**Background**

A maker of automation equipment supplies the builders of lathe cells. They want a six-axis machine-tending arm with a double gripper that serves two CNC lathes and a tray. It brings a blank and takes the finished part away in the same visit. The cell builder bolts the arm to the floor, sets its control cabinet beside the fence and may later fit another tool. About 300 arms a year are needed.

**Goals**

- Payload 10 kg, gripper included, with its centre up to 100 mm ahead of the tool face and 50 mm off its axis.
- Reach 1.4 m from the first axis to the wrist centre.
- Axis speeds from foot to tool: 200, 200, 200, 370, 370 and 600°/s.
- Turning range at the foot at least ±150°.
- Repeatability ±0.1 mm.
- Handle turned aluminium cups of 72 mm diameter, 52 mm long and up to 0.15 kg, leaving at least 20 mm of their length free for the chuck.
- Two-shift work.

**Constraints**

- Mass at most 220 kg with gripper and floor fixing; lifted by one crane hook.
- The standing foot, with its connectors, stays within 600 × 600 mm. The floor takes M16 anchors.
- Tool face to ISO 9409-1-50-4-M6.
- The separate cabinet gives 220 V three-phase motor power and 24 V. The site gives air at 6 bar in 8 mm tube.
- Coolant mist and chips: IP54.
- If power fails, the arm holds its pose and still knows its position afterwards.
- If control fails at full speed, the first three axes are stopped mechanically, and only small parts then need replacing.
- The tool's supply lines can be changed without opening the arm.

# The design

**What the load asks of each axis**

The worst case is the arm stretched level. The payload centre then lies up to 620 + 624 + 206 = 1,450 mm from the shoulder axis, J2, and asks 10 × 9.81 × 1.45 = 142 N m. With links of about 31, 19, 10 and 3 kg the total is near 500 N m, an estimate. At the wrist the payload centre is 206 mm from J5, which gives 20 N m, or about 22 with the wrist's own weight. J6 sees 98 N × 0.05 m = 4.9 N m.

J1 carries no weight in torque, only inertia: about 68 kg m² stretched out.

**Links of 620 and 610 mm, with the arm on one side**

J2 stands 170 mm ahead of J1. The lower arm is 620 mm, and the forearm 610 mm with a 130 mm offset, so the reach is 170 + 620 + 624 = 1,414 mm.

A forked lower arm would share the load between two sides, but it would close the side where I want the cables to pass. I put the arm on one side, the J2 and J3 motors on the other, and the harness on the joint axes. The price is twist: some 42 kg beyond J3 hangs 127 mm from the arm's middle plane, which is 52 N m. The lower arm is therefore a closed box with 10 mm side walls, not an open channel.

**Drives for J1 to J3**

A J1 motor on the axis would block the cable way. It stands 87 mm off the axis instead, and drives through gears of 25 and 91 teeth and a hollow 33:1 cycloidal reducer, 120:1 in all. At 200°/s the 2 kW motor runs at 4,000 of its 5,000 rpm. The 1,000 N m peak gives 1,000/68 = 15 rad/s², so full speed takes about 0.24 s.

J2 has a 2 kW motor and a 121:1 cycloidal reducer. The motor gives 6.4 × 121 = 774 N m before losses and the reducer is rated for 600. The drive is set to 550 against the 500 asked. J3 has 750 W and the same ratio: 220 N m rated, about 150 asked. The reducers' own main bearings carry the links. Their tilt ratings have still to be checked: J1's bears about 500 + 73 × 9.81 × 0.17 = 620 N m at rest from the arm and payload, and the turret's own overhang besides.

**Keeping the wrist short**

A J6 motor in line with the flange would add its 96 mm length. The payload alone would then ask J5 for 98.1 × 0.296 = 29 of its 34 N m. I keep both 200 W motors in the forearm. J6 is driven by a belt, a cross shaft on the J5 axis, a mitre pair and a 50:1 strain-wave set. Tilting J5 then also turns J6, and the controller must correct it.

J5 uses an 80:1 strain-wave unit, with 22 of 34 N m asked. J4 uses a hollow 80:1 unit driven by a belt from a 400 W motor above it, with 22 of 63 N m asked. Its crossed roller bearing takes 258 N m of tilt, and I estimate 190. J6 needs 4.9 of 16 N m. At rated axis speed all three motors run near 5,000 of 6,000 rpm.

**Two hands and one chuck**

The grippers are bought air units, 64 mm either side of J6. If both faced the same way, the second cup would stand beside the first and meet any chuck more than about 184 mm across. They face opposite ways, and half a turn of J6 swaps them.

The aluminium fingers are cranked along the cup and leave 24 mm free. A sprung ring behind the cup seats the blank on the chuck's stop with 3 to 5 N. At 5 bar the fingers hold 2 × 45 N × 0.2 = 18 N. That margin is thin on a wet cup and needs a test. At half that friction 9 N are left, and a pair of springs of 9 to 14 N could throw a cup. These have 0.19 N/mm each and are pressed by 8 to 13 mm, so the pair gives 2 × 0.19 × 8 = 3 N to 2 × 0.19 × 13 = 5 N. The controller keeps moves with a cup under 3 m/s² along its axis, where the cup's 0.15 kg and the steel ring's 0.13 kg add 0.28 × (9.8 + 3) = 3.6 N. That makes 8.6 of the 9 N, so this hold needs a test too, and so does the seating of a blank.

**Cables that twist but don't flex**

Eight leads rise through J1. Even a square-cornered path between their two grips is only about 370 mm long, and ±170° over it is 460°/m; torsion cable is rated for 360. One loose turn in the base makes the length 820 mm and the twist 207°/m. At J2 and J3 the harness bows out to glands on the axes: 118° over 550 mm and 126° over 450 mm, at most 280°/m. Four thin leads pass through the hollow J4 to the wrist motors; ±195° over about 480 mm would twist them by some 400°/m, above that rating, so J4 keeps within ±165°, or 344°/m, which needs a test.

The tool's hose carries air and signals outside the arm and plugs into the elbow from outside. With it fitted, J6 stays within half a turn each way, and J4 within its ±165°.

The base has two sockets with different shells, so they can't be swapped, and two 8 mm air unions. J1 and J2 peak at 22 A on 23 A contacts.

**Stops that bend**

J2's peak of 1,200 N m at 120 mm radius is 10 kN. Rigid stops would pass a crash on to the castings. Soft C45 pins with polyurethane sleeves carry the drives' peak torque, and bend in a full-speed crash: about 400 J at J1 and 330 J at J2, both estimates. J1's pins are driven out; those of J2 and J3 have a thread for a puller.

**Materials and processes for 300 a year**

This volume pays for sand-casting patterns but hardly for die-casting tools. Base, turret and lower arm are iron, ductile in the last two, whose lugs and walls take knocks in bending. From the elbow outward the castings are A356, because each kilogram at the wrist centre costs J2 12 N m and only about 50 are spare. The castings' outer walls have about 1.5° of draft or more, and their main joint faces at least 2 mm of stock.

Round pieces are turned, the J1 gears hobbed and case hardened, and flat covers laser cut. The guard over the J3 nip is printed in PA12. The small battery cover is moulded, which is hard to pay back at 300 a year; printing it has to be costed before release.

Motors, reducers, bearings, belts, seals, grippers, valves and connectors are bought.

**Building and servicing it**

The J1 reducer goes under the turret and the turret onto the base. The harness loop is laid from below before the base meets its floor plate. Shoulder, lower arm, elbow, wrist and forearm follow. Every motor lead is plugged and tested before the covers over the plugs close. The tool and its hose come last.

Belts tighten by jack screws at the wrist and by a slotted motor mount at J4. Changing the harness means lifting the arm off its plate, which is the price of the loop.

**Check against the brief**

- Payload: not yet shown. J2 is the tightest, at about 500 of 550 N m at rest, by estimate. The links must be weighed, and lightened if need be, and the torque over a work cycle worked out.
- Reach: met, 1,414 mm.
- Speeds: met by motor speed on all six axes.
- Foot range: met, ±170°.
- Repeatability: to be tested. Play in the J1 gears alone is 0.12 mm at 68 mm radius, or 0.08 mm at full reach after the 33:1 reducer. The reducers' lost motion has to be added.
- Cups: met for size and free length (24 mm); grip on wet cups to be tested.
- Two-shift work: to be tested. The harness has tight bends, and friction may gather its twist in the J1 tube. The lives of the reducers and belts are still to be calculated.
- Mass: met by estimate, 197 kg.
- Lifting: met by estimate, with four M12 eyes of 340 kg each for 197 kg, 2 m slings, and the arm in its lifting pose.
- Floor space: met for the bare foot; the plate is 480 mm square and the sockets reach 262 mm from J1, 502 mm in all. The cabinet's plugs and cables aren't in the model, and must be chosen to fit the other 98 mm. Eight holes take M16 anchors.
- Tool face, power and air: met, with four M6 on a 50 mm circle, a 31.5 mm centring bore and a 6 mm pin; 220 V motors, 24 V brakes and valves; and unions for 8 mm tube.
- IP54: seals, gaskets and sealant are in place; to be tested.
- Power failure: position met, with a battery-backed multi-turn encoder on every axis; 4.8 Ah at 0.4 mA last 12,000 h. Each motor has a brake; its hold is to be tested, above all at J2, where it must bear 500/121 = 4.1 N m.
- Crash stops: missed where the tool strikes something before a pin is met; the pins are to be tested.
- Tool lines: met; the hose unplugs outside the elbow, and its clips free only two of the side cover's 13 screws.
- Volume: suits the processes, except the battery cover's; not costed.

The tool can still reach the floor, the turret and the folded forearm. Controller zones must prevent that. If control fails, so do they: a separate safety controller must watch them, take the torque off the drives and drop the brakes. Its stopping distance has to be worked out, the motors' brakes, which are made for holding, tried from full speed, and the buyer asked whether it may replace mechanical stops there.

The safety controller is not in the model that follows, and it holds up release.

design.py (build123d, millimetres) builds the pieces and their assembly, and ends with product, the parts list, where each made piece names the folder of its shop programs. Its other words: bodies: what moves as one, the first standing still; joins: how the copies of a body hold; joints: a tree, each at 0 in the pose drawn; stops: copies that meet at the end of a range; couples: gears, screws, belts and cables; springs: their two ends; cables: drawn only; order: each copy with the way it comes from, and how far; show: about six seconds of the product at work; stands: false if it is held, hung or bolted down; mounted: what a wall, door or bench holds; yearly: how many are made in a year; spec: the ratings, loads, sizes and flows of such a product; drives: what moves each axis; tools: tool points with their payload. Part 1 of 5:

FILE: design.py
"""Six-axis machine-tending arm, 10 kg and 1.4 m, with a double gripper for turned cups."""

import functools
import math
from typing import NamedTuple

from build123d import *


# ---------------------------------------------------------------- ways to draw

WAYS = {"+X": (1, 0, 0), "-X": (-1, 0, 0), "+Y": (0, 1, 0), "-Y": (0, -1, 0), "+Z": (0, 0, 1), "-Z": (0, 0, -1)}
ON_BASE = (Align.CENTER, Align.CENTER, Align.MIN)
PITCH = {3: 0.5, 4: 0.7, 5: 0.8, 6: 1, 8: 1.25, 10: 1.5, 12: 1.75, 16: 2}  # ISO metric coarse
CLEAR = {3: 3.4, 4: 4.5, 5: 5.5, 6: 6.6, 8: 9, 10: 11, 12: 13.5, 16: 18}  # ISO 273, medium
DRILL_POINT = 0.3  # length of a 118 degree point, in diameters
LEAD_IN = 0.5  # chamfer of bores, spigots and shaft ends
SLIP, PILOT_PLAY, CLOSE = 0.04, 0.07, 0.02  # off a spigot; off a pilot whose bore is milled; off a pilot that centres a strain wave set
TIGHT, LIGHT = 0.01, 0.005  # on a bearing's journal, k5; on the seats of the small bearings, j5 and J7
NIP = 0.1  # left open beside a bearing's ring, so that what clamps it bears on the ring
DRAFT, STOCK, BLEND = 1.5, 3, 3  # of the sand castings


def seat(way, at, u=0, v=0, turn=0):
    """A place on the face that looks along way; u and v lie on the other two axes, in the order x, y, z."""
    origin = {"X": (at, u, v), "Y": (u, at, v), "Z": (u, v, at)}[way[1]]
    return Plane(origin, WAYS["+Y" if way[1] == "X" else "+X"], WAYS[way]).location * Rot(0, 0, turn)


def polar(r, angle, centre=(0, 0)):
    return centre[0] + r * math.cos(math.radians(angle)), centre[1] + r * math.sin(math.radians(angle))


def circle_of(count, across, start=0, centre=(0, 0)):
    return [polar(across / 2, start + 360 * k / count, centre) for k in range(count)]


def grid(us, vs):
    return [(u, v) for u in us for v in vs]


def corners(du, dv, centre=(0, 0)):
    return grid((centre[0] - du, centre[0] + du), (centre[1] - dv, centre[1] + dv))


class Holes(NamedTuple):
    """Like holes in the face that looks along way. kind: drill, sink (countersunk), tap, ream, step (flat floor) or bore (flat floor, with a lead-in)."""

    kind: str
    way: str
    at: float
    points: list
    d: float
    depth: float
    thru: bool = False
    spot: tuple = None  # diameter and height of the spot face or counterbore above the face
    fine: float = None  # pitch of a fine thread

    @property
    def pitch(self):
        return self.fine or PITCH[self.d]

    @property
    def pilot(self):
        """Diameter and full depth of what is drilled."""
        if self.kind == "tap":
            return round(self.d - self.pitch + 0.001, 1), self.depth + math.ceil(5 * self.pitch) / 2
        return (round(self.d - 0.2, 1), self.depth + 1) if self.kind == "ream" else (self.d, self.depth)

    @property
    def sunk(self):
        """Diameter of the countersink for an ISO 10642 head."""
        return 2.24 * next(m for m in CLEAR if CLEAR[m] == self.d) + 0.1

    def places(self):
        return [seat(self.way, self.at, *point) for point in self.points]

    def section(self):
        r, (pilot, deep) = self.d / 2, self.pilot
        mouth = {"bore": LEAD_IN, "sink": self.kind == "sink" and self.sunk / 2 - r}.get(self.kind, 0)
        line = [(r + mouth, 0), (r, -mouth), (r, -self.depth)]
        if self.thru or self.kind in ("bore", "step"):
            line += [(0, -self.depth)]
        else:
            line += [(pilot / 2, -self.depth), (pilot / 2, -deep), (0, -deep - DRILL_POINT * pilot)]
        top = [(0, self.spot[1]), (self.spot[0] / 2, self.spot[1]), (self.spot[0] / 2, 0)] if self.spot else [(0, 0)]
        return list(dict.fromkeys(top + line))

    def threads(self):
        return [{"male": False, "d": self.d, "pitch": self.pitch, "from": list(p.position), "to": list((p * Pos(0, 0, -self.depth)).position)} for p in self.places()]


CENTRE = [(0, 0)]


class Turned(NamedTuple):
    """A round piece along z from start: its outside and its bore as steps (diameter, up to z)."""

    start: float
    outside: list
    bore: list = ()
    edge: float = LEAD_IN

    def line(self, inside=False):
        """The outside or the bore as (r, z) upward, its corners chamfered."""
        steps = self.bore if inside else self.outside
        into, out, low = (-1 if inside else 1), [], self.start
        for k, (d, high) in enumerate(steps):
            breaks = []
            for other in (steps[k - 1] if k else None, steps[k + 1] if k + 1 < len(steps) else None):
                rise = into * (d - other[0]) / 2 if other else math.inf
                breaks.append(round(min(self.edge, rise / 3, (high - low) / 3), 1) if rise > 0 and d else 0)
            a, b = breaks
            out += [(d / 2 - into * a, low), (d / 2, low + a), (d / 2, high - b), (d / 2 - into * b, high)]
            low = high
        return list(dict.fromkeys(out)) or [(0, self.start), (0, self.end)]

    @property
    def end(self):
        return self.outside[-1][1]

    def section(self):
        return self.line() + self.line(inside=True)[::-1]


def spun(points):
    """The solid about z whose half section runs through (r, z), or (r, z, radius) at a rounded corner."""
    with BuildPart() as body:
        with BuildSketch(Plane.XZ) as half:
            Polygon(*[p[:2] for p in points], align=None)
            for r, z, radius in (p for p in points if len(p) > 2):
                fillet(half.vertices().sort_by_distance((r, z, 0))[0], radius)
        revolve(axis=Axis.Z)
    return body.part


def wrapped(circles, grow=0):
    """The sketch whose outline runs anticlockwise round circles (x, y, r); a negative r is a hollow curve."""
    pairs = list(zip(circles, circles[1:] + circles[:1]))
    normals = [math.degrees(math.atan2(b[1] - a[1], b[0] - a[0]) - math.acos((a[2] - b[2]) / math.dist(a[:2], b[:2]))) for a, b in pairs]
    with BuildSketch() as shape:
        with BuildLine():
            for k, (a, b) in enumerate(pairs):
                come, go = normals[k - 1], normals[k]
                sweep = (go - come) % 360 if a[2] > 0 else -((come - go) % 360)
                ThreePointArc(*[polar(a[2] + grow, angle, a) for angle in (come, come + sweep / 2, go)])
                Line(polar(a[2] + grow, go, a), polar(b[2] + grow, go, b))
        make_face()
    return shape.sketch


def oblong(u0, u1, v0, v1, r):
    """The four circles of a rectangle with round corners."""
    return [(u0 + r, v0 + r, r), (u1 - r, v0 + r, r), (u1 - r, v1 - r, r), (u0 + r, v1 - r, r)]


def disc(r, centre=(0, 0)):
    with BuildSketch() as shape:
        with Locations(centre):
            Circle(r)
    return shape.sketch


def prism(sketch, axis, start, end, draft=0, edge=0):
    """A sketch carried along an axis from start to end, narrowing by draft; edge rounds its far rim."""
    plane = {"X": Plane.YZ.offset(start), "Y": Plane.XZ.offset(-start), "Z": Plane.XY.offset(start)}[axis]
    with BuildPart() as body:
        extrude(sketch, amount=abs(end - start), dir=(0, 0, 1), taper=draft)
        if edge:
            fillet(body.faces().sort_by(Axis.Z)[-1].edges(), edge)
        if (end > start) == (axis == "Y"):
            mirror(body.part, Plane.XY, mode=Mode.REPLACE)
    return body.part.moved(plane.location)


def parted(sketch, axis, low, high, edge=0):
    """A sketch on the parting plane, drawn out to both sides with draft."""
    with BuildPart() as body:
        add([prism(sketch, axis, 0, end, DRAFT, edge) for end in (low, high)])
    return body.part


def cut_holes(*patterns):
    for pattern in patterns:
        tool = spun(pattern.section())
        with Locations(*pattern.places()):
            add(tool, mode=Mode.SUBTRACT)


def face_off(way, at, u=(-900, 900), v=(-900, 900), high=40):
    """Takes the machining stock off a face."""
    add(prism(wrapped(oblong(*u, *v, 1)), way[1], at, at + (high if way[0] == "+" else -high)), mode=Mode.SUBTRACT)


def turned_piece(shape, *patterns):
    with BuildPart() as piece:
        add(spun(shape.section()))
        cut_holes(*patterns)
    return piece.part


NOTCH_W, NOTCH_L = 4, 10


class Notch(NamedTuple):
    """Half of a zero mark: a slot across a rim, from the radius r outward, in the face that looks along way. With the axis at zero, a gauge blade drops into both halves."""

    way: str
    at: float
    r: float
    angle: float
    centre: tuple = (0, 0)
    depth: float = 6

    @property
    def floor(self):
        return self.at - self.depth * sum(WAYS[self.way])

    def outline(self):
        return wrapped([(*polar(self.r + out, self.angle, self.centre), NOTCH_W / 2) for out in (NOTCH_W / 2, NOTCH_L)])


def cut_notches(*notches):
    for notch in notches:
        add(prism(notch.outline(), notch.way[1], notch.at, notch.floor), mode=Mode.SUBTRACT)


# ---------------------------------------------------------------- axes and pose

PLATE_T = 19.05  # floor plate
J2_OUT, J2_UP = 170, 450  # J2 ahead of J1 and above the foot
LOWER_L = 620  # J2 to J3
J4_UP = 130  # J4 above J3
FORE_L = 610  # J3 to J5, along J4
FLANGE_S = 100  # J5 to the tool flange
LEAN, RISE, ROLL, TILT = 39.5, 3.5, 6, 57.5  # lower arm and forearm above the level; J4; J5 downward
J2, J3, J4 = (-J2_OUT, J2_UP), (LOWER_L, 0), (0, J4_UP)  # each in the link that carries it

FOOT = Pos(0, 0, PLATE_T)  # base and turret
ARM = FOOT * Pos(-J2_OUT, 0, J2_UP) * Rot(0, -LEAN, 0)  # x runs up the lower arm
ELBOW = ARM * Pos(LOWER_L, 0, 0) * Rot(0, LEAN + RISE, 0)  # x runs to the rear
NECK = ELBOW * Pos(0, 0, J4_UP) * Rot(-ROLL, 0, 0)
FORE = NECK * Pos(-FORE_L, 0, 0)  # at the wrist centre
NOSE = FORE * Rot(0, -TILT - 90, 0)  # z runs out along J6

# ---------------------------------------------------------------- bought drives: sizes


class Cycloid(NamedTuple):
    """A cycloidal reducer along z, from its output face."""

    carrier: float
    length: float
    pilot: float
    flange: float
    flange_z: tuple
    case_end: float
    case_circle: float
    case_count: int
    case_m: int
    out_circle: float
    out_count: int
    out_m: int
    bore: float
    face_ring: float  # bore of the O-ring in the output face

    def case_points(self, centre=(0, 0)):
        return circle_of(self.case_count, self.case_circle, 180 / self.case_count, centre)

    def out_points(self, centre=(0, 0)):
        return circle_of(self.out_count, self.out_circle, 180 / self.out_count, centre)

    @property
    def out_taps(self):
        return Holes("tap", "-Z", 0, self.out_points(), self.out_m, 2 * self.out_m + 1)


RV1 = Cycloid(150, 62, 182, 222, (22, 46), 58, 204, 12, 10, 116, 12, 10, 54, 80)
RV2 = Cycloid(135, 72, 160, 190, (18, 42), 70, 175, 16, 8, 106, 12, 10, 32, 70)
RV3 = Cycloid(100, 60, 120, 145, (16, 36), 57, 133, 16, 6, 76, 10, 8, 32, 50)
RV_RATIO, RV1_RATIO = 121, 33
CORD, GROOVE_W, GROOVE_H = 3, 4, 2.5  # O-rings of the reducers and their grooves


class Servo(NamedTuple):
    """An AC servo motor along z, from its flange; the shaft points up."""

    frame: float
    flange_t: float
    corner: float
    bolt_circle: float
    m: int
    pilot: float
    shaft: float
    shaft_l: float
    shoulder: float
    key_z: float
    stator_l: float
    brake_l: float
    encoder_l: float

    def points(self, centre=(0, 0), turn=0):
        return circle_of(4, self.bolt_circle, 45 + turn, centre)

    @property
    def length(self):
        return self.stator_l + self.brake_l + self.encoder_l


SERVO_2000 = Servo(100, 12, 132, 115, 8, 95, 19, 45, 5, 30, 122, 42, 46)
SERVO_750 = Servo(80, 8, 106, 90, 6, 70, 19, 35, 5, 20, 88, 34, 23)
SERVO_400 = Servo(60, 7, 80, 70, 5, 50, 14, 30, 8, 18, 63, 31, 20)
SERVO_200 = SERVO_400._replace(stator_l=45)
PILOT_H = 3  # of every motor, above its flange

BELT_PITCH, BELT_W, PULLEY_TEETH = 5, 9, 28  # HTD 5M
PULLEY_OD, PULLEY_FACE = 43.42, 11
BELT_Z = 23  # from a motor's flange to the middle of its belt
J4_BELT, J5_BELT, J6_BELT = 55, 205, 140  # between the pulleys' axes

# ---------------------------------------------------------------- floor plate and base

FLOOR_W, FOOT_W, FOOT_T = 480, 340, 22
FOOT_BOLTS, FOOT_PINS = corners(145, 145), corners(100, 152)
FLOOR_ANCHORS = Holes("drill", "+Z", PLATE_T, corners(210, 120) + corners(120, 210), CLEAR[16], PLATE_T, True)
FLOOR_HOLES = [Holes("tap", "+Z", PLATE_T, FOOT_BOLTS, 16, PLATE_T, True), Holes("ream", "+Z", PLATE_T, FOOT_PINS[::3], 8, PLATE_T, True)]

BASE_R, BASE_WALL, BASE_TOP, BASE_CEILING = 120, 10, 150, 122
J1_SEAT = BASE_TOP - 4  # the reducer's output face
BOX_X, BOX_HALF, BOX_TOP, BOX_CEILING = 236, 86, 128, 107  # connector box
PANEL_T, PANEL_Z = 6.35, 61
BOX_WINDOW = oblong(-66, 66, PANEL_Z - 45, PANEL_Z + 45, 10)
PANEL_SCREWS = grid((-72, 0, 72), (PANEL_Z - 52, PANEL_Z + 52))
BULKHEAD_X, BULKHEAD_T, BULKHEAD_LOW, BUNDLE_Z, INSERT_BORE = 132, 12, 10, 42, 44  # a rib across the box, in which an insert grips the harness
HEADER_Y, HEADER_SCREWS = 38, [(0, -28), (0, 28)]
BATTERY_X, BATTERY_Z, PACK_AT, BOARD_AT, BATTERY_LEAD_AT = 152, BOX_TOP - 1.5, (0, -30), (0, 29.5), (0, 59)  # on top of the box, outside the room of the motor leads
BATTERY_SEAT = oblong(BATTERY_X - 27, BATTERY_X + 27, -79, 79, 10)
BOARD_SCREWS, PACK_SCREWS, BATTERY_COVER_SCREWS = [(-19, 0), (19, 0)], [(0, -30), (0, 30)], corners(14, 73)
# The J1 stop: a pin under the turret meets the sleeve on a pin of the base at 172 degrees. The sleeve takes the drive's peak torque, 4.8 kN. In a crash at full
# speed and reach, about 400 J, both pins bend at 27 kN, which their bosses bear; they are then driven out and replaced.
J1_STOP_R, PIN_D, PIN_SUNK, PIN_OUT, PIN_PRESS = 210, 20, 32, 40, 0.03
J1_BUFFER = (PIN_D - 0.4, 38, 38)  # bore, outside, length; it is stretched over its pin
STOP_PIN = Turned(-PIN_SUNK, [(PIN_D + PIN_PRESS, PIN_OUT)], edge=1)
# The stops of J2 and J3 are soft pins too. They bear the drives' peak torques, 10 and 4.6 kN, and bend in a crash at full speed and payload: J2's 330 J turn its pin
# by 16 degrees at 23 to 29 kN, half of what the stop block's screws bear, and J3's 72 J by 10 degrees at 8 to 10 kN. A thread in its end draws a bent pin out.
J2_PIN_D, J3_PIN_D, J3_PIN_SUNK, BUFFER_D, BUFFER_L = 25, 18, 42, 40, 20
GROUND_PRESS = 0.04  # their seats are ground, and stay 0.01 tight or more in a bore of H7
J2_PIN = Turned(-PIN_SUNK, [(J2_PIN_D + GROUND_PRESS, 36), (PIN_D, 36 + BUFFER_L)], edge=1)
J3_PIN = Turned(-J3_PIN_SUNK, [(J3_PIN_D + GROUND_PRESS, 0), (J3_PIN_D, 38 + BUFFER_L)], edge=1)
J2_BUFFER, J3_BUFFER = [(d - 0.4, BUFFER_D, BUFFER_L) for d in (PIN_D, J3_PIN_D)]
J1_TUBE = Turned(J1_SEAT - 8, [(54 - PILOT_PLAY, J1_SEAT - 0.1), (40, 261)], [(36, 261)], 0.7)
TUBE_CORD, TUBE_GROOVE = 2.5, (50, J1_TUBE.start + 2.4, 3.15)  # its O-ring; the groove's diameter, from and width


def pull_tap(pin):
    return Holes("tap", "+Z", pin.end, CENTRE, 8, 12)


def pin_seat(way, face, at, thick, d=PIN_D, sunk=PIN_SUNK, spot=None):
    """The seat of a stop pin, and the hole that lets the air out and a drift in."""
    return Holes("bore", way, face, [at], d, sunk, spot=spot), Holes("drill", way, face - sunk * sum(WAYS[way]), [at], 8, thick - sunk, True)


def on_battery_seat(points, at=(0, 0)):
    return [(BATTERY_X + at[0] + u, at[1] + v) for u, v in points]


FOOT_HOLES = Holes("drill", "+Z", FOOT_T - 2, FOOT_BOLTS, CLEAR[16], FOOT_T - 2, True, (34, 4))
FOOT_PIN_HOLES = Holes("ream", "-Z", 0, FOOT_PINS, 8, FOOT_T, True)
J1_OUT_HOLES = Holes("drill", "-Z", BASE_CEILING + 2, RV1.out_points(), CLEAR[10], BASE_TOP - BASE_CEILING, True, (18, 4))
BASE_BORES = [Holes("bore", "+Z", BASE_TOP, CENTRE, RV1.carrier, BASE_TOP - J1_SEAT), Holes("bore", "+Z", J1_SEAT, CENTRE, 54, J1_SEAT - J1_TUBE.start),
              Holes("bore", "+Z", J1_TUBE.start, CENTRE, 42, J1_TUBE.start - BASE_CEILING, True)]
HARNESS_RELIEF = Holes("bore", "-Z", BASE_CEILING, CENTRE, 56, 10)  # the harness bends over the tube's lower bush, clear of the iron
BASE_PIN_SEAT = pin_seat("+Z", BASE_TOP, (J1_STOP_R, 0), BASE_TOP - BOX_CEILING)
PANEL_TAPS = Holes("tap", "+X", BOX_X, PANEL_SCREWS, 5, 9)
HEADER_TAPS = Holes("tap", "+X", BULKHEAD_X, [(y, PANEL_Z + up) for y in (-HEADER_Y, HEADER_Y) for _, up in HEADER_SCREWS], 4, BULKHEAD_T, True)
BATTERY_TAPS = Holes("tap", "+Z", BATTERY_Z, on_battery_seat(PACK_SCREWS, PACK_AT) + on_battery_seat([p[::-1] for p in BOARD_SCREWS], BOARD_AT), 3, 7.5)
BATTERY_COVER_TAPS = Holes("tap", "+Z", BATTERY_Z, on_battery_seat(BATTERY_COVER_SCREWS), 4, 8.5)
BATTERY_LEAD_HOLE = Holes("drill", "+Z", BATTERY_Z, on_battery_seat([BATTERY_LEAD_AT]), 8, BATTERY_Z - BOX_CEILING, True)
SITE_EARTH_TAP = Holes("tap", "+Z", BOX_TOP - 2, [(205, -55)], 5, 9, spot=(20, 4))
BOX_EARTH_TAP = Holes("tap", "-Z", BOX_CEILING + 2, [(190, -30)], 5, 9, spot=(36, 4))
DRAIN_R, DRAIN_D, DRAIN_Z, DRAIN_FACE = 33, 6, 136, 115  # J1's old grease leaves through the reducer's carrier and the base's top
J1_DRAIN_WAYS = [Holes("drill", "+Z", J1_SEAT, [(0, -DRAIN_R)], DRAIN_D, J1_SEAT - DRAIN_Z), Holes("drill", "-Y", -DRAIN_FACE, [(0, DRAIN_Z)], 9, DRAIN_FACE - DRAIN_R)]
J1_DRAIN_TAP = Holes("tap", "-Y", -DRAIN_FACE, [(0, DRAIN_Z)], 10, 10, spot=(16, 4), fine=1)
BASE_NOTCH = Notch("+Z", BASE_TOP, 112, 90)


def make_floor_plate():
    with BuildPart() as plate:
        with BuildSketch():
            RectangleRounded(FLOOR_W, FLOOR_W, 20)
        extrude(amount=PLATE_T)
        cut_holes(FLOOR_ANCHORS, *FLOOR_HOLES)
    return plate.part


@functools.cache
def base_outside():
    half = FOOT_W / 2
    with BuildPart() as base:
        add(prism(wrapped(oblong(-half, half, -half, half, 30)), "Z", -STOCK, FOOT_T, DRAFT, 4))
        add(spun([(0, 0), (BASE_R + 16, 0), (BASE_R + 16, FOOT_T), (BASE_R, FOOT_T, 8), (BASE_R - 3.5, BASE_TOP + STOCK, 6), (0, BASE_TOP + STOCK)]))
        add(prism(wrapped(oblong(50, BOX_X + 6, -BOX_HALF, BOX_HALF, 12)), "Z", -STOCK, BOX_TOP, DRAFT, 5))
        fillet(base.edges(Select.NEW), BLEND)
        add(prism(disc(25, (J1_STOP_R - 1, 0)), "Z", BOX_TOP - 10, BASE_TOP + STOCK, DRAFT, 3))  # boss of the J1 stop
        fillet(base.edges(Select.NEW), BLEND)
    return base.part


@functools.cache
def base_room():
    r = BASE_R - BASE_WALL
    with BuildPart() as room:
        add(spun([(0, -STOCK), (r, -STOCK), (r - 3.5, BASE_CEILING, 10), (0, BASE_CEILING)]))
        add(prism(wrapped(oblong(50, BOX_X - 14, -BOX_HALF + 11, BOX_HALF - 11, 10)), "Z", -STOCK, BOX_CEILING, DRAFT, 5))
        with BuildSketch(Plane.YZ.offset(BULKHEAD_X)):
            with Locations((0, BULKHEAD_LOW)):
                Rectangle(2 * BOX_HALF, BOX_TOP, align=(Align.CENTER, Align.MIN))
            with Locations((0, BUNDLE_Z)):
                Circle(INSERT_BORE / 2, mode=Mode.SUBTRACT)
        extrude(amount=-BULKHEAD_T, mode=Mode.SUBTRACT)
        fillet(room.edges(Select.NEW), BLEND - 1)
    return room.part


def make_base():
    with BuildPart() as base:
        add(base_outside())
        add(base_room(), mode=Mode.SUBTRACT)
        face_off("-Z", 0)
        face_off("+Z", BASE_TOP)
        face_off("+X", BOX_X)
        add(prism(wrapped(BOX_WINDOW), "X", BOX_X, BOX_X - 24), mode=Mode.SUBTRACT)
        add(prism(wrapped(BATTERY_SEAT), "Z", BATTERY_Z, BOX_TOP), mode=Mode.SUBTRACT)
        cut_holes(FOOT_HOLES, FOOT_PIN_HOLES, *BASE_BORES, HARNESS_RELIEF, J1_OUT_HOLES, *BASE_PIN_SEAT, PANEL_TAPS, HEADER_TAPS, J1_DRAIN_TAP, *J1_DRAIN_WAYS)
        cut_holes(BATTERY_TAPS, BATTERY_COVER_TAPS, BATTERY_LEAD_HOLE, SITE_EARTH_TAP, BOX_EARTH_TAP)
        cut_notches(BASE_NOTCH)
    return base.part


def make_stop_pin():
    return turned_piece(STOP_PIN)


def make_j2_stop_pin():
    return turned_piece(J2_PIN, pull_tap(J2_PIN))


def make_j3_stop_pin():
    return turned_piece(J3_PIN, pull_tap(J3_PIN))


def shaft_groove(d, low, width):
    add(spun([(d / 2, low), (d / 2 + 5, low), (d / 2 + 5, low + width), (d / 2, low + width)]), mode=Mode.SUBTRACT)


def make_j1_cable_tube():
    with BuildPart() as tube:
        add(turned_piece(J1_TUBE))
        shaft_groove(*TUBE_GROOVE)
    return tube.part


class Socket(NamedTuple):
    """A circular flange socket and its place on the connector plate, which lies in its own xy; its x is the base's y."""

    at: tuple
    back: float
    barrel: float
    flange: float
    screws: float  # the side of their square
    m: int

    def points(self, centre=(0, 0)):
        return corners(self.screws / 2, self.screws / 2, centre)


POWER_SOCKET = Socket((-36, 14), 52, 57, 63.5, 49.2, 4)  # MIL-DTL-5015, shell 36
SIGNAL_SOCKET = Socket((41, 20), 28, 32, 36.5, 29.4, 3)  # MIL-DTL-26482, shell 20
PANEL_SOCKETS = (POWER_SOCKET, SIGNAL_SOCKET)
AIR_AT = [(-14, -32), (14, -32)]
PANEL_HOLES = Holes("drill", "+Z", PANEL_T, [(y, z - PANEL_Z) for y, z in PANEL_SCREWS], CLEAR[5], PANEL_T, True)
PANEL_PORTS = [Holes("drill", "+Z", PANEL_T, [socket.at], socket.back + 0.5, PANEL_T, True) for socket in PANEL_SOCKETS]
PANEL_SOCKET_TAPS = [Holes("tap", "+Z", PANEL_T, socket.points(socket.at), socket.m, PANEL_T, True) for socket in PANEL_SOCKETS]
PANEL_AIR_TAPS = Holes("tap", "+Z", PANEL_T, AIR_AT, 14, PANEL_T, True, fine=1)
BOARD_L, BOARD_W, BOARD_T, BOARD_UP, BOARD_PLUG_X = 46, 24, 1.6, 8, 10
BATTERY_FLANGE, BATTERY_DOME = oblong(-26, 26, -78, 78, 9), oblong(-21, 21, -68, 68, 6)
BATTERY_FLANGE_T, BATTERY_WALL, BATTERY_COVER_H, GASKET_T, GASKET_SQUEEZE = 3, 2.5, 33, 1.5, 0.25
BATTERY_COVER_HOLES = Holes("drill", "+Z", BATTERY_FLANGE_T, BATTERY_COVER_SCREWS, CLEAR[4], BATTERY_FLANGE_T, True)


def make_connector_plate():
    with BuildPart() as plate:
        with BuildSketch():
            RectangleRounded(158, 116, 6)
        extrude(amount=PANEL_T)
        cut_holes(PANEL_HOLES, *PANEL_PORTS, *PANEL_SOCKET_TAPS, PANEL_AIR_TAPS)
    return plate.part


def make_battery_cover():
    with BuildPart() as cover:
        add(prism(wrapped(BATTERY_FLANGE), "Z", 0, BATTERY_FLANGE_T, DRAFT))
        add(prism(wrapped(BATTERY_DOME), "Z", 0, BATTERY_COVER_H, DRAFT, 4))
        fillet(cover.edges(Select.NEW), 1)
        add(prism(wrapped(BATTERY_DOME, -BATTERY_WALL), "Z", 0, BATTERY_COVER_H - BATTERY_WALL, DRAFT, 1.5), mode=Mode.SUBTRACT)
        cut_holes(BATTERY_COVER_HOLES)
    return cover.part


def make_battery_gasket():
    with BuildPart() as gasket:
        with BuildSketch():
            add(wrapped(BATTERY_FLANGE))
            add(wrapped(BATTERY_DOME, -BATTERY_WALL), mode=Mode.SUBTRACT)
        extrude(amount=GASKET_T)
        cut_holes(BATTERY_COVER_HOLES)
    return gasket.part


def make_battery_board():
    with BuildPart() as board:
        with BuildSketch():
            Rectangle(BOARD_L, BOARD_W)
            with Locations(*BOARD_SCREWS):
                Circle(1.6, mode=Mode.SUBTRACT)
        extrude(amount=BOARD_T)
    return board.part


# ---------------------------------------------------------------- turret and J1 drive

MODULE, GEAR_TEETH, PINION_TEETH, BACKLASH = 1.5, 91, 25, 0.06
J1_MOTOR_ANGLE = 240
J1_MOTOR = polar(MODULE * (GEAR_TEETH + PINION_TEETH) / 2, J1_MOTOR_ANGLE)
DECK_R, DECK_LOW, DECK_CEILING, DECK_TOP = 118, J1_SEAT + RV1.flange_z[1], 240, 260
ADAPTER_LOW, J1_MOTOR_Z = 253, 273
GEAR_LOW, GEAR_HIGH, GEAR_BEARING = 221, 236, 242
COLLAR_R, COLLAR_TOP = 28, 296  # holds the harness seal over the cable tube
BARREL_R, BARREL_RIM, RECESS_R = 99, 22, 70
OUTPUT_Y = 100  # output faces of the J2 and J3 reducers
J2_SEAT, J2_FLOOR = OUTPUT_Y - RV2.flange_z[1], 24
HORN_Y = 50
HORN = [(-56, 245, 20), (-56, 430, 20), (-J2_OUT, J2_UP, 60), (-203, 340, 20), (-112, 225, 20)]
HORN_POCKET = [(-66, 292, 12), (-66, 366, 12), (-110, 330, 8), (-166, 318, 8), (-138, 290, 10)]
J2_STOP_R, J2_STOP_Y, J2_BOSS_R, J2_PIN_ROOM = 120, 36, 28, 40  # each pin stands in a well, in which it has room to bend
J2_STOPS = [polar(J2_STOP_R, angle, J2) for angle in (-15, 260)]  # the stop block meets them 3 degrees beyond the range
LUG_W, LUG_H, LUG_Y = 22, 136, 20  # on top of the barrel
PIN_LUG_HALF, PIN_LUG_TOP = 22, 246  # carries the pin of the J1 stop
# Four eyes stand round the centre of mass, which lies 40 or more inside their slings. With J1 at 0, four slings of 2 m take the arm to one hook; they run free
# with the lower arm 35 degrees back and the forearm upright, and lie against the forearm when it is folded.
EYES, EYE_Z = [(72, -72), (72, 72), (-35, 95), (-118, -56)], 255

ADAPTER_SCREWS = circle_of(4, 72, J1_MOTOR_ANGLE + 45, J1_MOTOR)
GEAR_SCREWS = circle_of(6, 70)
J1_CASE_TAPS = Holes("tap", "-Z", DECK_LOW, RV1.case_points(), 10, 18.5)
TURRET_PIN_SEAT = pin_seat("-Z", DECK_LOW, (-J1_STOP_R, 0), PIN_LUG_TOP - DECK_LOW)
PIN_SET_TAP = Holes("tap", "-Y", -PIN_LUG_HALF, [(-J1_STOP_R, DECK_LOW + 22)], 6, PIN_LUG_HALF - PIN_D / 2 + 1, True)  # its set screw keeps the hanging pin in
# The gear's bearing is pressed on the gear; its outer ring slides in the turret.
DECK_BORES = [Holes("bore", "-Z", DECK_LOW, CENTRE, RV1.pilot, 14), Holes("bore", "-Z", DECK_CEILING, CENTRE, 65, GEAR_BEARING + 8 - DECK_CEILING),
              Holes("bore", "-Z", GEAR_BEARING + 8, CENTRE, 52, 7), Holes("bore", "-Z", GEAR_BEARING + 15, CENTRE, INSERT_BORE, COLLAR_TOP - GEAR_BEARING - 13, True)]
PINION_BORES = [Holes("bore", "+Z", ADAPTER_LOW, [J1_MOTOR], 52, 4.5, spot=(96, 8)), Holes("bore", "+Z", ADAPTER_LOW - 4.5, [J1_MOTOR], 44, 40.5)]
ADAPTER_TAPS = Holes("tap", "+Z", ADAPTER_LOW, ADAPTER_SCREWS, 8, 15)
EYE_TAPS = Holes("tap", "+Z", EYE_Z, EYES, 12, 23.5, spot=(32, 4))
J1_GREASE_TAPS = Holes("tap", "+Z", 256, [(72, 0), (15, 72)], 10, 256 - DECK_CEILING, True, (16, 4), 1)
J2_BORES = [Holes("bore", "+Y", J2_SEAT, [J2], RV2.pilot, 30), Holes("bore", "+Y", J2_FLOOR, [J2], 47, 9), Holes("bore", "+Y", J2_FLOOR - 9, [J2], 36, J2_FLOOR - 9, True)]
J2_CASE_TAPS = Holes("tap", "+Y", J2_SEAT, RV2.case_points(J2), 8, 18)
J2_PIN_SEATS = [pin_seat("+Y", J2_STOP_Y, at, J2_STOP_Y, J2_PIN_D, spot=(J2_PIN_ROOM, J2_SEAT - J2_STOP_Y)) for at in J2_STOPS]
J2_MOTOR_BORE = Holes("bore", "-Y", 0, [J2], SERVO_2000.pilot, PILOT_H + 0.5, spot=(2 * RECESS_R - 4, 6))
J2_MOTOR_TAPS = Holes("tap", "-Y", 0, SERVO_2000.points(J2), 8, 15)
J2_DRAIN_TAP = Holes("tap", "-Y", 0, [(-J2_OUT, J2_UP - 60)], 10, J2_FLOOR, True, fine=1)  # old grease leaves here
LUG_HOLES = Holes("drill", "+Y", LUG_Y, [(-J2_OUT, J2_UP + up) for up in (110, 126)], 6, LUG_Y, True)
TURRET_NOTCHES = [Notch("-Z", DECK_LOW, BASE_NOTCH.r, BASE_NOTCH.angle), Notch("+Y", J2_SEAT, 92, 180, J2)]  # J1, J2


@functools.cache
def turret_outside():
    with BuildPart() as turret:
        add(spun([(0, DECK_LOW - 8), (DECK_R, DECK_LOW - 8), (DECK_R, DECK_TOP + 0.5, 9), (0, DECK_TOP + 0.5)]))
        add(parted(wrapped(oblong(-130, 130, DECK_LOW - 6, DECK_TOP, 5)), "Y", -130, 130), mode=Mode.INTERSECT)
        with Locations(J1_MOTOR):  # boss of the J1 motor
            add(spun([(0, 203), (26, 204), (47, 230, 8), (47, ADAPTER_LOW + 2), (0, ADAPTER_LOW + 3.5)]))
        add(spun([(0, DECK_TOP - 5), (COLLAR_R, DECK_TOP - 5), (COLLAR_R, COLLAR_TOP - 0.2, 2), (0, COLLAR_TOP + 0.7)]))
        add(prism(wrapped(HORN), "Y", 0, HORN_Y, DRAFT, 6))
        add(prism(wrapped(HORN_POCKET), "Y", HORN_Y + 1, 14, 3, 4), mode=Mode.SUBTRACT)
        fillet(turret.edges(Select.NEW), BLEND)
        add(parted(wrapped(oblong(-J1_STOP_R - PIN_LUG_HALF, -100, DECK_LOW - 5, PIN_LUG_TOP, 5)), "Y", -PIN_LUG_HALF, PIN_LUG_HALF, 3))
        add(prism(wrapped(oblong(EYES[3][0] - 21, -80, EYE_Z - 38, EYE_Z + 4, 5)), "Y", 0, EYES[3][1] - 21, DRAFT, 3))  # lug of the front eye
        for at in J2_STOPS:
            add(prism(disc(J2_BOSS_R, at), "Y", 0, J2_SEAT + STOCK, DRAFT))
        add(prism(wrapped(oblong(-J2_OUT - LUG_W / 2, -J2_OUT + LUG_W / 2, J2_UP + 80, J2_UP + LUG_H, 7)), "Y", 0, LUG_Y, DRAFT, 2))
        cup, far = RV2.pilot / 2 - STOCK, J2_SEAT + STOCK
        with Locations(seat("+Y", 0, *J2)):
            add(spun([(0, -STOCK), (RECESS_R, -STOCK, 2), (RECESS_R + 2, -BARREL_RIM, 3), (BARREL_R - 14, -BARREL_RIM, 10), (BARREL_R, 0), (BARREL_R - 1.6, far), (0, far)]))
            add(spun([(0, J2_FLOOR), (cup - 1, J2_FLOOR, 3), (cup, far), (0, far)]), mode=Mode.SUBTRACT)
    return turret.part


@functools.cache
def turret_room():
    r = RV1.pilot / 2 - STOCK
    return spun([(0, DECK_LOW - 10), (r, DECK_LOW - 10), (r - 1, DECK_CEILING, 4), (0, DECK_CEILING)])


def make_turret():
    with BuildPart() as turret:
        add(turret_outside())
        add(turret_room(), mode=Mode.SUBTRACT)
        face_off("-Z", DECK_LOW)
        face_off("+Y", J2_SEAT, v=(300, 600))
        cut_holes(*DECK_BORES, J1_CASE_TAPS, *TURRET_PIN_SEAT, PIN_SET_TAP, *PINION_BORES, ADAPTER_TAPS, EYE_TAPS, J1_GREASE_TAPS)
        cut_holes(*J2_BORES, J2_CASE_TAPS, *sum(J2_PIN_SEATS, ()), J2_MOTOR_BORE, J2_MOTOR_TAPS, J2_DRAIN_TAP, LUG_HOLES)
        cut_notches(*TURRET_NOTCHES)
    return turret.part


ADAPTER = Turned(ADAPTER_LOW - 4, [(52 - PILOT_PLAY, ADAPTER_LOW), (90, 262), (SERVO_2000.corner, J1_MOTOR_Z)], [(43, J1_MOTOR_Z - 3.5), (SERVO_2000.pilot, J1_MOTOR_Z)])
ADAPTER_SQUARE = oblong(-52, 52, -52, 52, 20)
ADAPTER_HOLES = Holes("drill", "+Z", 260.5, circle_of(4, 72, 45), CLEAR[8], 260.5 - ADAPTER_LOW, True, (14, 9))
ADAPTER_MOTOR_TAPS = Holes("tap", "+Z", J1_MOTOR_Z, SERVO_2000.points(), 8, 11, True)
GEAR_BLANK = Turned(GEAR_LOW, [(MODULE * (GEAR_TEETH + 2), GEAR_HIGH), (54.6, GEAR_BEARING), (50 + TIGHT, GEAR_BEARING + 7)], [(50, GEAR_LOW + 3.5), (44, GEAR_BEARING + 7)])
GEAR_HOLES = Holes("drill", "+Z", GEAR_HIGH - 5.5, GEAR_SCREWS, CLEAR[5], GEAR_HIGH - GEAR_LOW - 5.5, True, (10, 5.5))
PINION_TOP = J1_MOTOR_Z - SERVO_2000.shoulder
PINION_BLANK = Turned(GEAR_LOW - 1, [(MODULE * (PINION_TEETH + 2), GEAR_HIGH + 1), (32, PINION_TOP)], [(SERVO_2000.shaft, PINION_TOP)])
# DIN 6885, by shaft: width, length, depth in the shaft and in the hub. The hollow shaft of 30 has a small key, for its thin wall.
KEYS = {8: (2, 8, 1.2, 1), 9: (3, 8, 1.8, 1.4), 10: (3, 8, 1.8, 1.4), 14: (5, 16, 3, 2.3), 19: (6, 25, 3.5, 2.8), 30: (5, 16, 3, 2.3)}


def tooth_gaps(teeth, low, high):
    """Cuts involute teeth of 20 degrees into the blank; a tooth lies on +x."""
    pitch_r = MODULE * teeth / 2
    base_r, root_r, tip_r = pitch_r * math.cos(math.radians(20)), pitch_r - 1.25 * MODULE, pitch_r + MODULE + 0.2
    involute = lambda r: math.degrees(math.tan(a := math.acos(base_r / r)) - a)
    half_gap = lambda r: 90 / teeth + math.degrees(BACKLASH / 2 / pitch_r) - involute(pitch_r) + involute(max(r, base_r))
    radii = [max(root_r, base_r), pitch_r - 0.3 * MODULE, tip_r]
    with BuildSketch() as gap:
        with BuildLine():
            for side in (1, -1):
                ThreePointArc(*[polar(r, side * half_gap(r)) for r in radii])
            Line(polar(tip_r, half_gap(tip_r)), polar(tip_r, -half_gap(tip_r)))
            Polyline(*dict.fromkeys(polar(r, side * half_gap(r)) for r, side in ((radii[0], 1), (root_r, 1), (root_r, -1), (radii[0], -1))))
        make_face()
    cutter = prism(gap.sketch, "Z", low, high)
    with PolarLocations(0, teeth, 180 / teeth):
        add(cutter, mode=Mode.SUBTRACT)


def hub_keyway(shaft, low, high):
    width, _, _, depth = KEYS[shaft]
    with Locations((0, 0, low)):
        Box(shaft / 2 + depth, width, high - low, align=(Align.MIN, Align.CENTER, Align.MIN), mode=Mode.SUBTRACT)


def key_place(shaft, z):
    """The floor of a keyway on the shaft's +x side."""
    return seat("+X", shaft / 2 - KEYS[shaft][2], 0, z, 90)


def shaft_keyway(shaft, z):
    with BuildSketch() as slot:
        SlotOverall(KEYS[shaft][1], KEYS[shaft][0])
    with Locations(key_place(shaft, z)):
        add(prism(slot.sketch, "Z", 0, KEYS[shaft][2]), mode=Mode.SUBTRACT)


def make_motor_adapter():
    with BuildPart() as adapter:
        add(turned_piece(ADAPTER, ADAPTER_HOLES, ADAPTER_MOTOR_TAPS))
        add(prism(wrapped(ADAPTER_SQUARE), "Z", ADAPTER.start, ADAPTER.end), mode=Mode.INTERSECT)
    return adapter.part


def make_centre_gear():
    with BuildPart() as gear:
        add(turned_piece(GEAR_BLANK, GEAR_HOLES))
        tooth_gaps(GEAR_TEETH, GEAR_LOW, GEAR_HIGH)
    return gear.part


def make_pinion():
    with BuildPart() as pinion:
        add(turned_piece(PINION_BLANK))
        tooth_gaps(PINION_TEETH, GEAR_LOW - 1, GEAR_HIGH + 1)
        hub_keyway(SERVO_2000.shaft, PINION_BLANK.start, PINION_TOP)
    return pinion.part


# ---------------------------------------------------------------- lower arm

ARM_NEAR, ARM_FAR, ARM_WEB, ARM_BACK, ARM_WALL = 95, 160, 8, 7, 10  # a closed box between its heads
HEAD2_R, HEAD3_R, WAIST_X, WAIST_HALF, WAIST_R = 95, 75, 370, 46, 2000
ARM_SIDE = [(140, -179, -120), (WAIST_X, -WAIST_HALF - WAIST_R, -WAIST_R), (552, -94, -40)]
ARM_OUTLINE = [(0, 0, HEAD2_R), *ARM_SIDE, (*J3, HEAD3_R), *[(x, -z, r) for x, z, r in ARM_SIDE[::-1]]]
ARM_GROW = 1.8  # the draft makes the rim so much wider than the near face
HEAD2_Y, HEAD3_Y, CLIP_Y, CLIP_X = 122, 118, 121, (128, 461)
ARM_OPENINGS = [[(0, 0, 80), (125, -22, 20), (125, 22, 20)], [(CLIP_X[1], -14, 21), (*J3, 52), (CLIP_X[1], 14, 21)]]  # in the back, for the screws and the core
ARM_COVER_T, ARM_COVER_SPANS = 1.9, [(-2 * HEAD2_R, 163), (422, LOWER_L + 2 * HEAD3_R)]  # shoulder, elbow
ARM_RIM_SCREWS = [[polar(HEAD2_R - 3.5, a) for a in (80, 145, 215, 280)] + grid((110,), (-59, 59)), [polar(HEAD3_R - 3.5, a, J3) for a in (-90, -30, 30, 90)] + grid((510,), (-47.5, 47.5))]
ARM_BACK_SCREWS = [grid((155,), (-36, 36)), grid((430,), (-28, 28))]
BLOCK_X, BLOCK_Y, BLOCK_T, BLOCK_BOSS_Y = (110, 130), ARM_NEAR + 4, 27, 115  # the block sits in a pocket, whose flanks take the knock
BLOCK = [(104, -8, 4), (140, -16, 4), (140, 16, 4), (104, 8, 4)]
GUARD_FROM, GUARD_TO, GUARD_R, GUARD_WALL, GUARD_Y = 137, 245, 100, 6, 65.5
GUARD_SCREWS = [polar(GUARD_R - GUARD_WALL / 2, a, J3) for a in (160, 200)]

J2_OUT_HOLES = Holes("drill", "+Y", HEAD2_Y - 2, RV2.out_points(), CLEAR[10], HEAD2_Y - ARM_NEAR, True, (18, 4))
J3_OUT_HOLES = Holes("drill", "+Y", HEAD3_Y - 2, RV3.out_points(J3), CLEAR[8], HEAD3_Y - ARM_NEAR, True, (15, 4))
ARM_GREASE_TAPS = [Holes("tap", "+Y", y - 1, [at], 10, y - 1 - OUTPUT_Y, True, (16, 3), 1) for y, at in ((HEAD2_Y, (0, 0)), (HEAD3_Y, J3))]
ARM_COVER_TAPS = [Holes("tap", "+Y", ARM_FAR, sum(ARM_RIM_SCREWS, []), 5, 10), Holes("tap", "+Y", ARM_FAR, sum(ARM_BACK_SCREWS, []), 5, ARM_BACK, True)]
CLIP_TAPS = Holes("tap", "+Y", CLIP_Y, [(x, -22) for x in CLIP_X], 6, 11, spot=(20, 3))
ARM_EARTH_TAP = Holes("tap", "+Y", CLIP_Y + 5, [(CLIP_X[1], 22)], 5, 8, spot=(20, 3))
ARM_BORES = [Holes("bore", "-Y", ARM_NEAR, [at], unit.carrier, OUTPUT_Y - ARM_NEAR) for at, unit in (((0, 0), RV2), (J3, RV3))]
BLOCK_TAPS = Holes("tap", "-Y", BLOCK_Y, [(x, 0) for x in BLOCK_X], 8, BLOCK_BOSS_Y - BLOCK_Y, True)
MARK_HOLES = Holes("drill", "-Y", ARM_NEAR, [(513, z) for z in (1, -12, -25)], 5, 4)
ARM_NOTCHES = [Notch("-Y", ARM_NEAR, 89, 90, depth=8), Notch("-Y", ARM_NEAR, 69, -45, J3, 8)]  # J2, J3
GUARD_HOLES = Holes("drill", "+Y", ARM_NEAR + ARM_WEB - 1, GUARD_SCREWS, CLEAR[3], ARM_WEB - 1, True, (7, 5))
ARM_DRAIN_TAP = Holes("tap", "-X", -HEAD2_R - 1, [(HEAD2_Y + 10, 0)], 10, ARM_WALL + 1, True, fine=1)  # condensate leaves at the foot of the upright arm


@functools.cache
def lower_arm_outside():
    return prism(wrapped(ARM_OUTLINE, ARM_GROW), "Y", ARM_FAR + STOCK, ARM_NEAR, DRAFT, 7)


@functools.cache
def lower_arm_room():
    with BuildPart() as room:
        add(prism(wrapped(ARM_OUTLINE, ARM_GROW - ARM_WALL), "Y", ARM_FAR - ARM_BACK, ARM_NEAR + ARM_WEB, DRAFT, 4))
        fillet(room.faces().sort_by(Axis.Y)[-1].edges(), BLEND)
        add(prism(disc(HEAD2_R + 2), "Y", ARM_NEAR, HEAD2_Y, 8, 3), mode=Mode.SUBTRACT)
        fillet(room.edges(Select.NEW), BLEND)
        add(prism(disc(HEAD3_R - 4, J3), "Y", ARM_NEAR, HEAD3_Y, DRAFT, 3), mode=Mode.SUBTRACT)
        fillet(room.edges(Select.NEW), BLEND - 1)
        add(prism(wrapped(oblong(70, BLOCK_X[1] + 22, -27, 27, 10)), "Y", ARM_NEAR, BLOCK_BOSS_Y, 3, 3), mode=Mode.SUBTRACT)
        fillet(room.edges(Select.NEW), BLEND)
        for taps in (CLIP_TAPS, ARM_EARTH_TAP):
            for boss in taps.points:
                add(prism(disc(10, boss), "Y", ARM_NEAR, taps.at + 2, 3), mode=Mode.SUBTRACT)
        for opening in ARM_OPENINGS:
            add(prism(wrapped(opening), "Y", ARM_FAR - 2 * ARM_BACK, ARM_FAR + STOCK))
    return room.part

def make_lower_arm():
    with BuildPart() as arm:
        add(lower_arm_outside())
        add(lower_arm_room(), mode=Mode.SUBTRACT)
        face_off("+Y", ARM_FAR)
        add(prism(wrapped(BLOCK), "Y", ARM_NEAR, BLOCK_Y), mode=Mode.SUBTRACT)
        cut_holes(*ARM_BORES, BLOCK_TAPS, MARK_HOLES, J2_OUT_HOLES, J3_OUT_HOLES, *ARM_GREASE_TAPS, *ARM_COVER_TAPS, CLIP_TAPS, ARM_EARTH_TAP, GUARD_HOLES, ARM_DRAIN_TAP)
        cut_notches(*ARM_NOTCHES)
    return arm.part


class Gland(NamedTuple):
    """A cable gland in a plain hole, with a locknut behind it. In its outer end a slit insert grips each lead in a way of its own."""

    thread: float
    thread_l: float
    across: float
    high: float
    bore: float
    insert: float  # where it begins

    def hole(self, thickness, at=(0, 0)):
        return Holes("drill", "+Z", thickness, [at], self.thread + 0.4, thickness, True)


ARM_GLAND, ELBOW_GLAND = Gland(50, 9, 55, 38, 44, 22), Gland(32, 12, 36, 30, 26, 14)  # EN 62444, M50 and M32 x 1.5
ARM_COVER_HOLES = [Holes("drill", "+Z", ARM_COVER_T, rim + back, CLEAR[5], ARM_COVER_T, True) for rim, back in zip(ARM_RIM_SCREWS, ARM_BACK_SCREWS)]
BLOCK_HOLES = Holes("drill", "+Z", BLOCK_T - 13, BLOCK_TAPS.points, CLEAR[8], BLOCK_T - 13, True, (14, 13))


def arm_cover(k, axis):
    """The arm's outline over one of its openings; the harness passes it on the joint's axis."""
    with BuildPart() as cover:
        with BuildSketch() as outline:
            add(wrapped(ARM_OUTLINE, ARM_GROW - 0.3))
            add(wrapped(oblong(*ARM_COVER_SPANS[k], -2 * HEAD2_R, 2 * HEAD2_R, 1)), mode=Mode.INTERSECT)
            fillet(outline.vertices().group_by(Axis.X)[k - 1], 6)
        extrude(amount=ARM_COVER_T)
        cut_holes(ARM_COVER_HOLES[k], ARM_GLAND.hole(ARM_COVER_T, axis))
    return cover.part


def make_arm_cover():
    return arm_cover(0, (0, 0))


def make_arm_head_cover():
    return arm_cover(1, J3)


def make_stop_block():
    with BuildPart() as block:
        add(prism(wrapped(BLOCK, -PILOT_PLAY / 2), "Z", 0, BLOCK_T))
        cut_holes(BLOCK_HOLES)
    return block.part


def make_j3_guard():
    """An arc of angle section that closes the nip between the lower arm and the J3 reducer; z = 0 lies on the lower arm."""
    high, inner = ARM_NEAR - GUARD_Y, RV3.flange / 2 + 2
    with BuildPart() as guard:
        with BuildSketch(Plane.XZ.rotated((0, 0, GUARD_FROM))) as section:
            Polygon((GUARD_R - GUARD_WALL, 0), (GUARD_R, 0), (GUARD_R, high), (inner, high), (inner, high - 3), (GUARD_R - GUARD_WALL, high - 3), align=None)
            fillet(section.vertices().sort_by_distance((GUARD_R, high, 0))[0], 8)
            fillet(section.vertices().sort_by_distance((GUARD_R - GUARD_WALL, high - 3, 0))[0], 4)
        revolve(axis=Axis.Z, revolution_arc=GUARD_TO - GUARD_FROM)
        cut_holes(Holes("drill", "-Z", 0, [(x - LOWER_L, z) for x, z in GUARD_SCREWS], 2.3, 11))
    return guard.part


# ---------------------------------------------------------------- elbow

ELBOW_HALF, ELBOW_FRONT, ELBOW_REAR, ELBOW_TOP, ELBOW_WALL = 63, -148, 2, 233, 8
ELBOW_OUTLINE = [(20, 10, 20), (20, ELBOW_TOP - 20, 20), (ELBOW_FRONT + 20, ELBOW_TOP - 20, 20), (ELBOW_FRONT + 26, 66, 26), (-29, -35, 20)]
BARREL3_R, J3_SEAT, J3_FLOOR, J3_MOTOR_Y, J3_POCKET_R = 73, OUTPUT_Y - RV3.flange_z[1], 36, 14, 64.5
NOSE_R, NOSE_X = 58, -188
CAP_Y, CAP_H, CAP_WALL = -66, 84, 4
CAP_OUTLINE = [(0, 0, BARREL3_R), (-86, BARREL3_R - 22, 22), (-94, 10, 14)]
CAP_EARS, CAP_CORNER, EAR_R, EAR_T = [polar(81, a) for a in (-35, 35)], (-95, 33), 8, 10
PAD_X, PAD_TOP = (-104, -44), 240  # accessory pads
REAR_LOW = 76  # lower edge of the rear face
THROAT = (92, ELBOW_TOP - 9, 55)  # rear opening: bottom, top, half width
REAR_SCREWS, DRIVE_PLATE_SCREWS, DRIVE_PLATE_PINS = grid((-53, 53), (90, 222)), grid((-12, 12), (85,)), grid((-30, 30), (85,))
BROW = oblong(-163, -140, 175, 204, 4)  # the step above the nose
CHIN = [(-178, 81, 8), (-186, 12, -60), (-124, 44, 8), (-124, 81, 8)]  # the web that blends the nose into the housing below it
# A window in the far side gives a hand the plugs inside. Its plate takes the harness in and lets the tool's hose out, where the lower arm never passes.
ELBOW_PLATE_Y, ELBOW_PLATE_T, ELBOW_PLATE_AT = 84, 4.76, (-76, 183)
ELBOW_PLATE_OUTLINE, ELBOW_PLATE_SCREWS = oblong(-64, 64, -43, 43, 10), grid((-57, 0, 57), (-37, 37))
ELBOW_COLLAR, ELBOW_WINDOW = [[(ELBOW_PLATE_AT[0] + u, ELBOW_PLATE_AT[1] + v, r) for u, v, r in shape] for shape in (ELBOW_PLATE_OUTLINE, oblong(-53, 53, -32, 32, 11))]
J3_STOP_R, J3_STOP_Y, J3_BOSS_R, J3_BOSS_IN = 126, 72, 20, 24
J3_STOPS = [polar(J3_STOP_R, angle) for angle in (117, 151)]  # the lower arm's flanks meet them 2 degrees beyond the range
# Inside the wall, a pad ties both seats to the barrel and to the front wall
J3_STOP_PAD = [(x, z, J3_BOSS_R + 3) for x, z in (J3_STOPS[0], (ELBOW_FRONT + 22, 64), *[(0.4 * x, 0.4 * z) for x, z in J3_STOPS[::-1]])]

J3_BORES = [Holes("bore", "+Y", J3_SEAT, CENTRE, RV3.pilot, 23, spot=(2 * BARREL3_R + 12, 4)), Holes("bore", "+Y", J3_FLOOR, CENTRE, 47, 9), Holes("bore", "+Y", J3_FLOOR - 9, CENTRE, 36, J3_FLOOR - 9 - J3_MOTOR_Y, True)]
J3_CASE_TAPS = Holes("tap", "+Y", J3_SEAT, RV3.case_points(), 6, 17)
J3_MOTOR_BORE = Holes("bore", "-Y", J3_MOTOR_Y, CENTRE, SERVO_750.pilot, PILOT_H + 0.5, spot=(110, 5))
J3_MOTOR_TAPS = Holes("tap", "-Y", J3_MOTOR_Y, SERVO_750.points(), 6, 14)
J3_DRAIN_TAP = Holes("tap", "+X", BARREL3_R - 1.5, [(J3_FLOOR + 6, 0)], 10, 18, True, (16, 4), 1)  # old grease leaves here
CAP_TAPS = Holes("tap", "-Y", CAP_Y, [*CAP_EARS, CAP_CORNER], 5, 12.5)
HOLLOW_FLANGE, HOLLOW_FLANGE_T, HOLLOW_BODY, HOLLOW_DEPTH, HOLLOW_OUT, HOLLOW_IN, HOLLOW_PILOT = 115, 9, 90, 27.5, 21, 33.5, 5  # strain wave unit 25
HOLLOW_SCREWS, HOLLOW_OUT_SCREWS, HOLLOW_IN_SCREWS = circle_of(12, 102), circle_of(12, 57), circle_of(6, 39.5)
J4_BORE = Holes("bore", "-X", NOSE_X, [J4], HOLLOW_BODY, HOLLOW_DEPTH + 1.5)
J4_CASE_TAPS = Holes("tap", "-X", NOSE_X, [(y, z + J4_UP) for y, z in HOLLOW_SCREWS], 4, 9)
ELBOW_PLATE_TAPS = Holes("tap", "+Y", ELBOW_PLATE_Y, [(ELBOW_PLATE_AT[0] + u, ELBOW_PLATE_AT[1] + v) for u, v in ELBOW_PLATE_SCREWS], 4, 11)
ELBOW_EARTH_TAP = Holes("tap", "+Y", ELBOW_HALF + 4, [polar(J3_STOP_R, 134)], 5, 9, spot=(18, 4))
J3_PIN_SEATS = [pin_seat("+Y", J3_STOP_Y, at, J3_STOP_Y - J3_BOSS_IN, J3_PIN_D, J3_PIN_SUNK, (2 * J3_BOSS_R + 3, 4)) for at in J3_STOPS]
ELBOW_NOTCHES = [Notch("+Y", J3_SEAT, ARM_NOTCHES[1].r, ARM_NOTCHES[1].angle + 90), Notch("-X", NOSE_X, 54, 15, J4)]  # J3, J4
REAR_TAPS = Holes("tap", "+X", ELBOW_REAR, REAR_SCREWS + DRIVE_PLATE_SCREWS, 5, 13)
REAR_PIN_HOLES = Holes("ream", "+X", ELBOW_REAR, DRIVE_PLATE_PINS, 5, 8)
PAD_TAPS = Holes("tap", "+Z", PAD_TOP, grid(PAD_X, (-22, 22)), 6, 10)


def elbow_rear_stock(x):
    """All that lies behind a face at x with draft to both sides."""
    with BuildSketch() as wedge:
        Polygon((x - 2.5, -90), (x + 90, -90), (x + 90, 90), (x - 2.5, 90), (x, 0), align=None)
    return prism(wedge.sketch, "Z", -100, 300)


@functools.cache
def elbow_outside():
    with BuildPart() as elbow:
        add(parted(wrapped(ELBOW_OUTLINE), "Y", -ELBOW_HALF, ELBOW_HALF, 16))
        add(elbow_rear_stock(ELBOW_REAR + 4.5), mode=Mode.SUBTRACT)
        with Locations(seat("+X", 0, *J4)):
            add(spun([(0, NOSE_X - STOCK - 1.5), (NOSE_R, NOSE_X - STOCK), (NOSE_R, ELBOW_FRONT - 8, 12), (NOSE_R + 3, ELBOW_FRONT + 2), (NOSE_R + 3, -120), (0, -120)]))
        add(parted(wrapped(CHIN), "Y", -16, 16, 5))
        add(prism(wrapped(CAP_OUTLINE, 1.8), "Y", 0, CAP_Y - STOCK, DRAFT))
        for ear in CAP_EARS:
            add(prism(wrapped([(*ear, EAR_R), (ear[0] * 0.8, ear[1] * 0.8, EAR_R + 2)], 1.8), "Y", 0, CAP_Y - STOCK, DRAFT))
            fillet(elbow.edges(Select.NEW), BLEND)
        cup, far = RV3.pilot / 2 - STOCK, J3_SEAT + STOCK
        with Locations(seat("+Y", 0)):
            add(spun([(0, 0), (BARREL3_R + 1.8, 0), (BARREL3_R, far), (0, far)]))
            fillet(elbow.edges(Select.NEW), BLEND)
            add(spun([(0, J3_FLOOR), (cup - 1, J3_FLOOR, 3), (cup, far), (0, far)]), mode=Mode.SUBTRACT)
        for x in PAD_X:
            add(parted(wrapped(oblong(x - 12, x + 12, ELBOW_TOP - 12, PAD_TOP + 4, 6)), "Y", -34, 34, 4))
            fillet(elbow.edges(Select.NEW), BLEND)
        for at, r, y in [*[(at, J3_BOSS_R, J3_STOP_Y) for at in J3_STOPS], (*ELBOW_EARTH_TAP.points, 7.5, ELBOW_EARTH_TAP.at)]:
            add(prism(disc(r, at), "Y", ELBOW_HALF - 2, y + STOCK, DRAFT))
            fillet(elbow.edges(Select.NEW), BLEND)
        add(prism(wrapped(ELBOW_COLLAR, 1), "Y", ELBOW_HALF - 2 * ELBOW_WALL, ELBOW_PLATE_Y + STOCK, DRAFT))
        fillet(elbow.edges(Select.NEW), BLEND - 0.5)
        add(parted(wrapped(BROW), "Y", -22, 22, 3))
        fillet(elbow.edges(Select.NEW), BLEND - 1)
    return elbow.part


@functools.cache
def elbow_room():
    """The hollow, with what stands out of the rear opening, the window, the nose and the J3 motor's pocket."""
    low, high, half = THROAT
    with BuildPart() as room:
        add(parted(wrapped(ELBOW_OUTLINE, -ELBOW_WALL), "Y", -ELBOW_HALF + ELBOW_WALL, ELBOW_HALF - ELBOW_WALL, 8))
        add(elbow_rear_stock(-22), mode=Mode.SUBTRACT)
        add(prism(disc(BARREL3_R - 2), "Y", J3_MOTOR_Y - STOCK, ELBOW_HALF), mode=Mode.SUBTRACT)
        add(prism(disc(9, CAP_CORNER), "Y", -ELBOW_HALF, -44, 5, 3), mode=Mode.SUBTRACT)
        add(parted(wrapped(oblong(-70, 90, low, high, 30)), "Y", -half + 0.5, half - 0.5, 26))
        add(elbow_rear_stock(45), mode=Mode.SUBTRACT)
        add(prism(wrapped(J3_STOP_PAD), "Y", ELBOW_HALF, J3_BOSS_IN, 3, 4), mode=Mode.SUBTRACT)
        add(prism(wrapped(ELBOW_WINDOW), "Y", ELBOW_HALF - 2 * ELBOW_WALL, ELBOW_PLATE_Y + 30, DRAFT))
        with Locations(seat("+X", 0, *J4)):
            add(spun([(0, NOSE_X - 40), (HOLLOW_BODY / 2 - STOCK, NOSE_X - 38), (HOLLOW_BODY / 2 - STOCK, -130), (0, -130)]))
        with Locations(seat("+Y", 0)):
            add(spun([(0, CAP_Y - 33), (J3_POCKET_R - 1.5, CAP_Y - 33), (J3_POCKET_R, CAP_Y - STOCK), (J3_POCKET_R, J3_MOTOR_Y - STOCK, 3), (0, J3_MOTOR_Y - STOCK)]))
    return room.part
